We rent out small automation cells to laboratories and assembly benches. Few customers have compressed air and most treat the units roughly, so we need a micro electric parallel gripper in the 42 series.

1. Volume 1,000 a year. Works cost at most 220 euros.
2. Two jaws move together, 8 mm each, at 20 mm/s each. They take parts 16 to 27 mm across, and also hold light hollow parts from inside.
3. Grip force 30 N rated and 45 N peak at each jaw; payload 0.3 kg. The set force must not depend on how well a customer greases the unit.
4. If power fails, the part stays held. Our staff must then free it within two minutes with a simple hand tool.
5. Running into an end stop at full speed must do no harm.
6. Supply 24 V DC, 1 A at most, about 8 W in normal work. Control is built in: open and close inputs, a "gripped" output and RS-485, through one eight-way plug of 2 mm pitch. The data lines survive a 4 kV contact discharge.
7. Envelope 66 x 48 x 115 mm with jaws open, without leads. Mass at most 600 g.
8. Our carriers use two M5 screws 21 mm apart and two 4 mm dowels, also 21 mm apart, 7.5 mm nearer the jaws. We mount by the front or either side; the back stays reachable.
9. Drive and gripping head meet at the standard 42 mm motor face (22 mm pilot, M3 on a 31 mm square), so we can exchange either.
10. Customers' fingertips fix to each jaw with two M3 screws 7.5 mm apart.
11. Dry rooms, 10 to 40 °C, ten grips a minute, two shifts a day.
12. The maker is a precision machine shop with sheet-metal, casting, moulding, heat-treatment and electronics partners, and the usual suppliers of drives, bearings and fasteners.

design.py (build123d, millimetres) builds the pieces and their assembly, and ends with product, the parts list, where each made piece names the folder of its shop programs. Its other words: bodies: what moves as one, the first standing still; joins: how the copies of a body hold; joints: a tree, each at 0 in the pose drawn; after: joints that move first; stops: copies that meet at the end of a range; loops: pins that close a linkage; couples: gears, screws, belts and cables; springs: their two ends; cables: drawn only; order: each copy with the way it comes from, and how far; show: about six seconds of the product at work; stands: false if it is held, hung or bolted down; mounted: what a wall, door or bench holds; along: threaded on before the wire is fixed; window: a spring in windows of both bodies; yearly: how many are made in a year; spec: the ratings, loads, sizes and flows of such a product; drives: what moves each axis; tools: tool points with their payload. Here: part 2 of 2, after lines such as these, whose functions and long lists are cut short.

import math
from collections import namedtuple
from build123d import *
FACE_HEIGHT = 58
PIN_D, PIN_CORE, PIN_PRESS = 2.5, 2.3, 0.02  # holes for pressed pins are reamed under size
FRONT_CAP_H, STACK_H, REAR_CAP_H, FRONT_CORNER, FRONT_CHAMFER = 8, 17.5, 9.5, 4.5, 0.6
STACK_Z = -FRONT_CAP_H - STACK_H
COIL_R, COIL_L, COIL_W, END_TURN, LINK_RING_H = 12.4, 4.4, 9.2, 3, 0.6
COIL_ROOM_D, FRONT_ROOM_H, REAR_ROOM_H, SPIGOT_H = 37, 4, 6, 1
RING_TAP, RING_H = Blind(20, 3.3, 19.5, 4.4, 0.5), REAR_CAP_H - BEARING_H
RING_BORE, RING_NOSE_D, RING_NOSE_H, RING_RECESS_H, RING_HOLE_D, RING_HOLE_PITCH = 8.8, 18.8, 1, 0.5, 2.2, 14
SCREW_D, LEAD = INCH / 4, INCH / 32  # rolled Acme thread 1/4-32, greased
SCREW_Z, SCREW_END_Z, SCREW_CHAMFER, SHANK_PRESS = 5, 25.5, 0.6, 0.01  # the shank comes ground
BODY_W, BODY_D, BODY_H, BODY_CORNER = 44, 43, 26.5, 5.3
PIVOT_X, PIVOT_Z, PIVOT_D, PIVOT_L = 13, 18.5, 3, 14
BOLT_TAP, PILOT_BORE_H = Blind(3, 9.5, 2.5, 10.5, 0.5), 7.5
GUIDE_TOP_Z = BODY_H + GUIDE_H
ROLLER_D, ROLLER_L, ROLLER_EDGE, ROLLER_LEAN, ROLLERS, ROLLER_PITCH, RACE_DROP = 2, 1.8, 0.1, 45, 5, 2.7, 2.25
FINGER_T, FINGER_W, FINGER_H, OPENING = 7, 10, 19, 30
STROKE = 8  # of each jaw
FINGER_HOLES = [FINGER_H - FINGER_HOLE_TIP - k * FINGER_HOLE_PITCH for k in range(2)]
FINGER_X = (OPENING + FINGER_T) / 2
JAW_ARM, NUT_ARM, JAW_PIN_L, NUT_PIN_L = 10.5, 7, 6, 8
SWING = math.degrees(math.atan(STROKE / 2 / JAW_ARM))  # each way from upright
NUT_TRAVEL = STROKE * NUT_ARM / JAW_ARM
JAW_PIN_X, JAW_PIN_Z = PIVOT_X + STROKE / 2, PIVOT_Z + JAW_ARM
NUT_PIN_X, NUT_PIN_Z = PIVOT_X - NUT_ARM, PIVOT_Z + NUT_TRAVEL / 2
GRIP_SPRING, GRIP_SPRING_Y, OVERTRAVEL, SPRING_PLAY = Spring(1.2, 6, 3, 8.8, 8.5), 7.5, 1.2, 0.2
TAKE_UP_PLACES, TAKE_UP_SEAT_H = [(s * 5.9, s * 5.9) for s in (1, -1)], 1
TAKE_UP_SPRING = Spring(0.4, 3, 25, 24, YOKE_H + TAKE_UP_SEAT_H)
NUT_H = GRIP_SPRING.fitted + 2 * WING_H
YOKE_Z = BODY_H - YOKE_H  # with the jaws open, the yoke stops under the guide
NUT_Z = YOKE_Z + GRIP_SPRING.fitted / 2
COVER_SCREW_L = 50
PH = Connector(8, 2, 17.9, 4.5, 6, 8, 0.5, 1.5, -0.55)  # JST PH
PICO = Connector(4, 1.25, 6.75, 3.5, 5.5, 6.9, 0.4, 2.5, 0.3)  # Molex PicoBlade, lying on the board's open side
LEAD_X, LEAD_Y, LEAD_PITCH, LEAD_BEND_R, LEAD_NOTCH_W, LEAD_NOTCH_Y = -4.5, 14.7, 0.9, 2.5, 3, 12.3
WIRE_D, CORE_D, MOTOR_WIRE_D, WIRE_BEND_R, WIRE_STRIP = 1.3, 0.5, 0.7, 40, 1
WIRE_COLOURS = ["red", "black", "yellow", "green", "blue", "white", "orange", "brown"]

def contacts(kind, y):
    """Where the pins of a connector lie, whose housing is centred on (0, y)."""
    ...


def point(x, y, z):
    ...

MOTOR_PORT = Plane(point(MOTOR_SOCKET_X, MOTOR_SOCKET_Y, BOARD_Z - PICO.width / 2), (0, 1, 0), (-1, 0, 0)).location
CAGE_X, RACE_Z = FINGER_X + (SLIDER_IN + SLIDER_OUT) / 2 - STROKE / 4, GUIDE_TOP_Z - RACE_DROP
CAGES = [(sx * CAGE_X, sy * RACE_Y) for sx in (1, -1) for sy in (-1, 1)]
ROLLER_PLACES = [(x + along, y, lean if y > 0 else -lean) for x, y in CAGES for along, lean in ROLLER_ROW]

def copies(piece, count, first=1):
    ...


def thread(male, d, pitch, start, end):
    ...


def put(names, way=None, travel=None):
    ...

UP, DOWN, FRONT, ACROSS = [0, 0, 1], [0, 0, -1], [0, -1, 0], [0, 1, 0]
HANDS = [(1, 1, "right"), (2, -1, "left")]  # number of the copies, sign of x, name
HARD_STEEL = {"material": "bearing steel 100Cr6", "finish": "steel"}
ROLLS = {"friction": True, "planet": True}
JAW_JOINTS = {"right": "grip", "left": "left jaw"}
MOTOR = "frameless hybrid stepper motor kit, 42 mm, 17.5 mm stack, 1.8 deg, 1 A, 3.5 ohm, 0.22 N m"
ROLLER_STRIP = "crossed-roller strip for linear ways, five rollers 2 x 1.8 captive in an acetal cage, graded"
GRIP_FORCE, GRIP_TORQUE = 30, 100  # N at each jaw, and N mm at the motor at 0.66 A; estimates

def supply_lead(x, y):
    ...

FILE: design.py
def motor_lead(k):
    """From the plug along the board, up through its notch and the rear cap's window, and in a slack turn to the winding."""
    start = (MOTOR_PORT * Pos(*contacts(PICO, 0)[k], PICO.mated)).position
    y, low = LEAD_Y + (k - (PICO.ways - 1) / 2) * LEAD_PITCH, start.Z - FACE_HEIGHT
    link, floor = STACK_Z - END_TURN - LINK_RING_H / 2, STACK_Z - REAR_ROOM_H
    turn = [Vector(LEAD_X, y).rotate(Axis.Z, angle) for angle in range(12, 60 + 20 * k, 20)]
    end = turn[-1].rotate(Axis.Z, 14).normalized() * (COIL_R + COIL_L / 2)
    return [["frame", list(start), [-1, 0, 0]], ["frame", point(LEAD_X + LEAD_BEND_R, y, low), [-1, 0, 0]],
            ["frame", point(LEAD_X, y, low + LEAD_BEND_R), UP], ["frame", point(LEAD_X, y, floor - MOTOR_WIRE_D), UP],
            *[["frame", point(p.X, p.Y, (link + floor) / 2), list(Vector(UP).cross(p).normalized())] for p in turn],
            ["frame", point(end.X, end.Y, link), UP]]


def jaw_copies(n):
    return [f"Jaw-{n}", f"Jaw pin-{n}", *copies("Roller stop", 2, 2 * n - 1), *copies("Stop screw", 4, 4 * n - 3)]


def rollers_of(cage):
    return copies("Roller", ROLLERS, ROLLERS * (cage - 1) + 1)


def roller_axis(x, y, lean):
    """It points so that the roller turns forward as its jaw closes."""
    return list(Vector(DOWN if x * y > 0 else UP).rotate(Axis.X, lean))


def jaw_steps(n, sign, name):
    """The jaw goes down its lever's fork; then the two roller strips go in from the end and are shut in."""
    outward, inward = [sign, 0, 0], [-sign, 0, 0]
    fork = [sign * math.sin(math.radians(SWING)), 0, math.cos(math.radians(SWING))]
    return [{"group": f"{name} jaw", "steps": [put(f"Jaw-{n}"), put(f"Jaw pin-{n}", FRONT, 15), put(f"Roller stop-{2 * n - 1}", inward, 5),
                                               put(copies("Stop screw", 2, 4 * n - 3), inward, 6)]},
            put(f"@{name} jaw", fork, 35),
            *[put([f"Roller cage-{k}", *rollers_of(k)], outward, 22) for k in (2 * n - 1, 2 * n)],
            put(f"Roller stop-{2 * n}", outward, 5), put(copies("Stop screw", 2, 4 * n - 1), outward, 6)]


def lever_steps(n, sign, name):
    """Held by its jaw arm, the bushed lever is hooked onto its pin in the yoke, swung down into its seat and pinned."""
    unhook = [sign * PIN_D * math.cos(math.radians(SWING)), 0, PIN_D * math.sin(math.radians(SWING))]
    swing = {"at": point(sign * NUT_PIN_X, 0, NUT_PIN_Z), "axis": [0, -sign, 0], "angle": 2 * SWING}
    return [{"group": f"{name} lever", "steps": [put(f"Lever-{n}"), put(f"Lever bush-{n}", FRONT, 8)]},
            put(f"@{name} lever") | {"turn": swing, "path": [unhook, [0, 0, 15]]},
            put(f"Pivot pin-{n}", FRONT, 32)]


product = {
    "name": "42-series micro electric parallel gripper",
    "yearly": 1000,
    "pieces": {
        "Body": {"folder": "body", "material": "aluminium 6061-T6", "finish": "anodised aluminium"},
        "Guide": {"folder": "guide", "material": "stainless steel 420", "finish": "stainless steel"},
        "Jaw": {"folder": "jaw", "material": "stainless steel 420", "finish": "stainless steel"},
        "Roller stop": {"folder": "roller_stop", "material": "stainless steel 304", "finish": "stainless steel"},
        "Lever": {"folder": "lever", "material": "wear steel 450 HB", "finish": "blackened steel"},
        "Lever bush": {"folder": "lever_bush", "material": "phosphor bronze", "finish": "bronze"},
        "Drive nut": {"folder": "drive_nut", "material": "phosphor bronze", "finish": "bronze",
                      "threads": [thread(False, SCREW_D, LEAD, -NUT_H / 2, NUT_H / 2)]},
        "Yoke": {"folder": "yoke", "material": "brass C360", "finish": "brass"},
        "Yoke plate": {"folder": "yoke_plate", "material": "stainless steel 304", "finish": "stainless steel"},
        "Screw shaft": {"folder": "screw_shaft", "material": "stainless steel 303", "finish": "stainless steel"},
        "Release wheel": {"folder": "release_wheel", "material": "brass C360", "finish": "brass"},
        "Front cap": {"folder": "front_cap", "material": "aluminium 6061-T6", "finish": "black anodised"},
        "Rear cap": {"folder": "rear_cap", "material": "aluminium 6061-T6", "finish": "black anodised",
                     "threads": [thread(False, RING_TAP.d, RING_TAP.pitch, -REAR_CAP_H, RING_TAP.depth - REAR_CAP_H)]},
        "Driver cover": {"folder": "driver_cover", "material": "aluminium 6061-T6", "finish": "black anodised"},
        "Bearing nut": {"folder": "bearing_nut", "material": "brass C360", "finish": "brass",
                        "threads": [thread(True, RING_TAP.d, RING_TAP.pitch, -RING_NOSE_H, -RING_H)]},
        "Driver board": {"folder": "driver_board", "material": "FR4", "finish": "green plastic"},
        "Grip spring": {"folder": "grip_spring", "material": "spring steel", "finish": "steel"},
        "Take-up spring": {"folder": "take_up_spring", "material": "spring steel", "finish": "steel"},
        "Lead screw": {"bought": "rolled Acme lead screw 1/4-32, with a 5 mm shank", "material": "stainless steel 303", "finish": "stainless steel",
                       "grams": 5.5, "threads": [thread(True, SCREW_D, LEAD, SCREW_END_Z - SCREW_Z, 0)]},
        "Stator": {"bought": MOTOR, "material": "steel", "finish": "steel", "grams": 108},
        "Stator winding": {"bought": MOTOR, "material": "copper", "finish": "copper", "grams": 30},
        "Rotor": {"bought": MOTOR, "material": "steel", "finish": "steel", "grams": 30},
        "Bearing inner ring": {"bought": "BEARING 698"},
        "Bearing outer ring": {"bought": "BEARING 698"},
        "Magnet": {"bought": "MAGNET 6x2.5"},  # magnetised across its diameter
        "Supply socket": {"bought": "JST B8B-PH-K-S header, 8 ways, 2 A", "material": "PA6", "finish": "white plastic", "grams": 0.5},
        "Supply plug": {"bought": "JST PHR-8 plug with crimped leads, 2 A", "material": "PA6", "finish": "white plastic", "grams": 0.5},
        "Motor socket": {"bought": "Molex PicoBlade 53048-0410 right-angle header, 4 ways, 1 A", "material": "PA6", "finish": "white plastic", "grams": 0.1},
        "Motor plug": {"bought": "Molex PicoBlade 51021-0400 plug, 4 ways, 1 A", "material": "PA6", "finish": "white plastic", "grams": 0.1},
        "Thermal pad": {"bought": "self-adhesive thermal gap pad 5 x 5 x 1.5", "material": "silicone", "finish": "grey rubber", "grams": 0.1},
        "Roller cage": {"bought": ROLLER_STRIP, "material": "acetal (POM)", "finish": "black plastic", "grams": 0.03},
        "Roller": {"bought": ROLLER_STRIP, **HARD_STEEL, "grams": 0.04},
        "Pivot pin": {"bought": "ISO 8734 hardened dowel pin 3 x 14", **HARD_STEEL, "grams": 0.8},
        "Nut pin": {"bought": "ISO 8734 hardened dowel pin 2.5 x 8", **HARD_STEEL, "grams": 0.3},
        "Jaw pin": {"bought": "ISO 8734 hardened dowel pin 2.5 x 6", **HARD_STEEL, "grams": 0.2},
        "Guide dowel": {"bought": "ISO 8734 hardened dowel pin 2.5 x 6", **HARD_STEEL, "grams": 0.2},
        "Tie screw": {"bought": "ISO4762 M3x30"},
        "Cover screw": {"bought": "long pan head machine screw M3 x 50, DIN 7985", "material": "stainless steel 304", "finish": "stainless steel",
                        "grams": 2.5, "threads": [thread(True, BOLT_TAP.d, BOLT_TAP.pitch, 0, -COVER_SCREW_L)]},
        "Guide screw": {"bought": "ISO7380 M2.5x6"},
        "Board screw": {"bought": "ISO4762 M2x5"},
        "Plate screw": {"bought": "ISO7045 M1.6x5", "finish": "stainless steel"},
        "Stop screw": {"bought": "ISO7045 M1.6x3", "finish": "stainless steel"},
    },
    "bodies": {
        "frame": ["Body-1"],
        "rotor": ["Screw shaft-1", "Lead screw-1", "Release wheel-1", "Rotor-1", "Magnet-1", *copies("Bearing inner ring", 2)],
        "nut": ["Drive nut-1"],
        "yoke": ["Yoke-1", "Yoke plate-1", *copies("Plate screw", 4), *copies("Nut pin", 2)],
        **{f"{name} lever": [f"Lever-{n}", f"Lever bush-{n}"] for n, _, name in HANDS},
        **{f"{name} jaw": jaw_copies(n) for n, _, name in HANDS},
        **{f"cage {k}": [f"Roller cage-{k}"] for k, _ in enumerate(CAGES, 1)},
        **{roller.lower(): [roller] for roller in copies("Roller", len(ROLLER_PLACES))},
    },
    "joins": [
        # Light press fits against a shoulder, wetted with retaining compound; the compound alone holds the lead screw with 1.5 kN
        *[[copy, "Screw shaft-1", "press"] for copy in ("Rotor-1", "Lead screw-1", "Release wheel-1")],
        ["Magnet-1", "Screw shaft-1", "glue"], ["Thermal pad-1", "Driver cover-1", "glue"],
        ["Bearing nut-1", "Rear cap-1", "glue"],  # thread locker keeps its setting
        ["Supply socket-1", "Driver board-1", "solder"], ["Motor socket-1", "Driver board-1", "solder"],
        # The plugs hold by their friction locks and pull out by hand
        ["Supply plug-1", "Supply socket-1", "press"], ["Motor plug-1", "Motor socket-1", "press"],
        *[[f"{piece}-{n}", seat, "press"] for n in (1, 2) for piece, seat in (
            ("Bearing inner ring", "Screw shaft-1"), ("Nut pin", "Yoke-1"), ("Lever bush", f"Lever-{n}"),
            ("Pivot pin", "Body-1"), ("Guide dowel", "Body-1"), ("Jaw pin", f"Jaw-{n}"))],
    ],
    "joints": [
        *[{"name": JAW_JOINTS[name], "type": "slide", "on": "frame", "moves": f"{name} jaw",
           "at": point(sign * FINGER_X, 0, GUIDE_TOP_Z - RACE_DROP), "axis": [-sign, 0, 0], "range": [0, STROKE]} for _, sign, name in HANDS],
        *[{"name": f"{name} lever", "type": "hinge", "on": "frame", "moves": f"{name} lever",
           "at": point(sign * PIVOT_X, 0, PIVOT_Z), "axis": [0, -sign, 0]} for _, sign, name in HANDS],
        *[{"name": f"cage {k}", "type": "slide", "on": "frame", "moves": f"cage {k}",
           "at": point(x, y, RACE_Z), "axis": [-x / CAGE_X, 0, 0]} for k, (x, y) in enumerate(CAGES, 1)],
        *[{"name": f"roller-{k + 1}", "type": "hinge", "on": f"cage {k // ROLLERS + 1}", "moves": f"roller-{k + 1}",
           "at": point(x, y, RACE_Z), "axis": roller_axis(x, y, lean)} for k, (x, y, lean) in enumerate(ROLLER_PLACES)],
        {"name": "yoke", "type": "slide", "on": "frame", "moves": "yoke", "at": point(0, 0, NUT_Z), "axis": DOWN, "range": [0, NUT_TRAVEL]},
        {"name": "overtravel", "type": "slide", "on": "yoke", "moves": "nut", "at": point(0, 0, NUT_Z), "axis": DOWN,
         "range": [-OVERTRAVEL, OVERTRAVEL], "after": {"yoke": NUT_TRAVEL / 2}},
        {"name": "rotor", "type": "hinge", "on": "frame", "moves": "rotor", "at": point(0, 0, -FRONT_CAP_H), "axis": UP},
    ],
    # Open, the yoke meets the guide; closed, the jaws' lugs meet the ends of their windows.
    "stops": [*[{"joint": JAW_JOINTS[name], "at": STROKE, "between": [f"Jaw-{n}", "Guide-1"]} for n, _, name in HANDS],
              {"joint": "yoke", "at": NUT_TRAVEL, "between": ["Jaw-1", "Guide-1"]},
              *[{"joint": joint, "at": 0, "between": ["Yoke-1", "Guide-1"]} for joint in ("yoke", *JAW_JOINTS.values())],
              {"joint": "overtravel", "at": -OVERTRAVEL, "between": ["Drive nut-1", "Yoke-1"]},
              {"joint": "overtravel", "at": OVERTRAVEL, "between": ["Drive nut-1", "Yoke plate-1"]}],
    "springs": [
        *[{"copy": f"Grip spring-{n}", "window": True, "from": ["yoke", point(0, sign * GRIP_SPRING_Y, YOKE_Z)],
           "to": ["nut", point(0, sign * GRIP_SPRING_Y, YOKE_Z + GRIP_SPRING.fitted)]} for n, sign, _ in HANDS],
        *[{"copy": f"Take-up spring-{n}", "from": ["yoke", point(x, y, YOKE_Z)], "to": ["frame", point(x, y, YOKE_Z + TAKE_UP_SPRING.fitted)]}
          for n, (x, y) in enumerate(TAKE_UP_PLACES, 1)],
    ],
    "loops": [
        *[{"type": "slot", "between": [f"{name} lever", f"{name} jaw"], "at": point(sign * JAW_PIN_X, 0, JAW_PIN_Z), "axis": ACROSS,
           "along": [sign * (JAW_PIN_X - PIVOT_X), 0, JAW_ARM]} for _, sign, name in HANDS],
        *[{"type": "slot", "between": [f"{name} lever", "yoke"], "at": point(sign * NUT_PIN_X, 0, NUT_PIN_Z), "axis": ACROSS,
           "along": [-sign * NUT_ARM, 0, NUT_PIN_Z - PIVOT_Z]} for _, sign, name in HANDS],
    ],
    # Each roller rolls on its jaw and on the guide, and so takes its cage along at half the jaw's speed.
    "couples": [
        # Until the jaws meet a part or a stop, the preloaded grip springs make nut and yoke move as one
        {"follows": "rotor", "drive": "yoke", "ratio": 360 / LEAD, "between": ["Lead screw-1", "Drive nut-1"]},
        *[{"follows": f"cage {k}", "drive": JAW_JOINTS[name], "ratio": 0.5, "between": [rollers_of(k)[0], "Guide-1"], **ROLLS}
          for n, _, name in HANDS for k in (2 * n - 1, 2 * n)],
        *[{"follows": roller.lower(), "drive": JAW_JOINTS[name], "ratio": math.degrees(1 / ROLLER_D), "between": [roller, f"Jaw-{n}"], **ROLLS}
          for n, _, name in HANDS for k in (2 * n - 1, 2 * n) for roller in rollers_of(k)],
    ],
    # 0.1 N m through the screw and the 2 : 3 levers gives the two jaws 90 N at a friction of 0.15, and 71 N at 0.2.
    # The encoder sees the rotor lag when the jaws touch, and from there counts the grip springs' travel, so grease doesn't set the grip.
    # 1000 rpm gives 20 mm/s; the springs take up the rotor's energy with about 30 N more at the nut. It homes on the open stop at half current.
    # The lead angle of 2.4 degrees locks the screw down to a friction of 0.041, so there is no brake.
    "drives": [{"joint": "grip", "by": ["Stator-1", "Rotor-1"], "rated": 2 * GRIP_FORCE, "peak": 3 * GRIP_FORCE, "speed": 20}],
    "tools": [{"on": "Jaw-1", "at": point(OPENING / 2, 0, GUIDE_TOP_Z + sum(FINGER_HOLES) / 2), "payload_kg": 0.3}],
    # 24 V, 1 A from the host machine, whose stop button cuts it: red and black, through fuse and diode to the stepper driver.
    # The surge diode clamps that rail at 42 V; the driver bears 48 V, the capacitors 50 V and the converter 60 V.
    # 3.3 V, 0.1 A from the board's step-down converter: processor, encoder chip (under the magnet, no cable), RS-485 chip.
    # Yellow and green: RS-485, clamped by a TVS array at the socket. Blue and white: open and close inputs. Orange: gripped output. Brown: their common.
    # Motor: two phases of up to 0.66 A from the driver chip, by four leads and the keyed motor plug.
    # The last squeeze of a peak grip takes 0.9 A, so the chip is rated for 1 A a phase; the encoder's count ends that squeeze.
    "cables": [
        *[{"d": WIRE_D, "finish": f"{colour} plastic", "through": supply_lead(-x, y)}
          for (x, y), colour in zip(contacts(PH, 0), WIRE_COLOURS)],
        *[{"d": MOTOR_WIRE_D, "finish": f"{colour} plastic", "through": motor_lead(k)} for k, colour in enumerate(["black", "green", "blue", "red"])],
    ],
    # All screws go in with thread locker; lead screw, forks and raceways are greased.
    "order": [
        put("Body-1"),
        # The motor is a unit of its own. Its rotor is magnetised once it is shut, and it is run with its board before it goes on the body.
        {"group": "motor", "steps": [
            put("Front cap-1"),
            put(["Stator-1", "Stator winding-1"], DOWN, 10),
            {"group": "rotor", "steps": [put("Screw shaft-1"), put("Rotor-1", DOWN, 30),
                                         put(["Bearing inner ring-1", "Bearing outer ring-1"], UP, 20),
                                         put(["Bearing inner ring-2", "Bearing outer ring-2"], DOWN, 15),
                                         put("Lead screw-1", UP, 10), put("Release wheel-1", UP, 30)]},
            put("@rotor", DOWN, 60),
            put("Rear cap-1", DOWN, 15),
            put(copies("Tie screw", 2), DOWN, 40),
            put("Bearing nut-1", DOWN, 10),
            put("Magnet-1", DOWN, 10),
            {"group": "driver", "steps": [put("Driver board-1"), put("Supply socket-1", DOWN, 8), put("Motor socket-1", DOWN, 8)]},
            put("@driver", DOWN, 12),  # the motor's leads lie in the board's notch
            put(copies("Board screw", 4), DOWN, 15),
            put("Motor plug-1") | {"path": [[-4, 0, 0], [0, 0, -8]]}]},
        put("@motor", DOWN, 30),
        {"group": "cover", "steps": [put("Driver cover-1"), put("Thermal pad-1", UP, 10)]},
        put("@cover", DOWN, 15),
        put(copies("Cover screw", 2), DOWN, 60),
        {"group": "yoke", "steps": [
            put("Yoke-1"), put(copies("Nut pin", 2), FRONT, 18),
            {"group": "nut", "steps": [put("Drive nut-1"), put("Grip spring-1", ACROSS, 8), put("Grip spring-2", FRONT, 8)]},
            put("@nut", DOWN, 15), put("Yoke plate-1", DOWN, 5), put(copies("Plate screw", 4), DOWN, 8)]},
        put("@yoke", UP, 20),  # the motor turns slowly and draws the nut on
        *[step for hand in HANDS for step in lever_steps(*hand)],
        put(copies("Guide dowel", 2), UP, 10),
        put(copies("Take-up spring", 2), UP, 20),
        put("Guide-1", UP, 15),
        put(copies("Guide screw", 4), UP, 15),
        *[step for hand in HANDS for step in jaw_steps(*hand)],
        put("Supply plug-1", DOWN, 12),
    ],
    "show": [{"move": {"grip": STROKE}, "seconds": 1.2}, {"move": {"grip": 0}, "seconds": 1.2}, {"move": {"grip": 4}, "seconds": 0.8},
             {"move": {"grip": 5}, "seconds": 1.6}, {"move": {"grip": 0}, "seconds": 1.2}],
    "stands": False,
    "mounted": ["Body-1"],
    "spec": {
        "grams": 555,
        "size": [None, BODY_D, FACE_HEIGHT + GUIDE_TOP_Z + FINGER_H],  # with the leads
        "volts": 24, "watts": 8,
        "mates": [["Body-1", "NEMA 17"], ["Body-1", "M5"], ["Jaw-1", "M3"]],
        # The motor's torque as a force at the nut, before the screw's friction
        "work": [{"drive": "yoke", "by": "motor", "out": "grip", "travel": STROKE, "newtons": 2 * GRIP_FORCE,
                  "rated": 2 * math.pi * GRIP_TORQUE / LEAD}],
        "loads": [{"on": f"Jaw-{n}", "newtons": GRIP_FORCE, "way": [sign, 0, 0], "at": point(sign * OPENING / 2, 0, GUIDE_TOP_Z + FINGER_HOLES[0])}
                  for n, sign, _ in HANDS],
    },
}
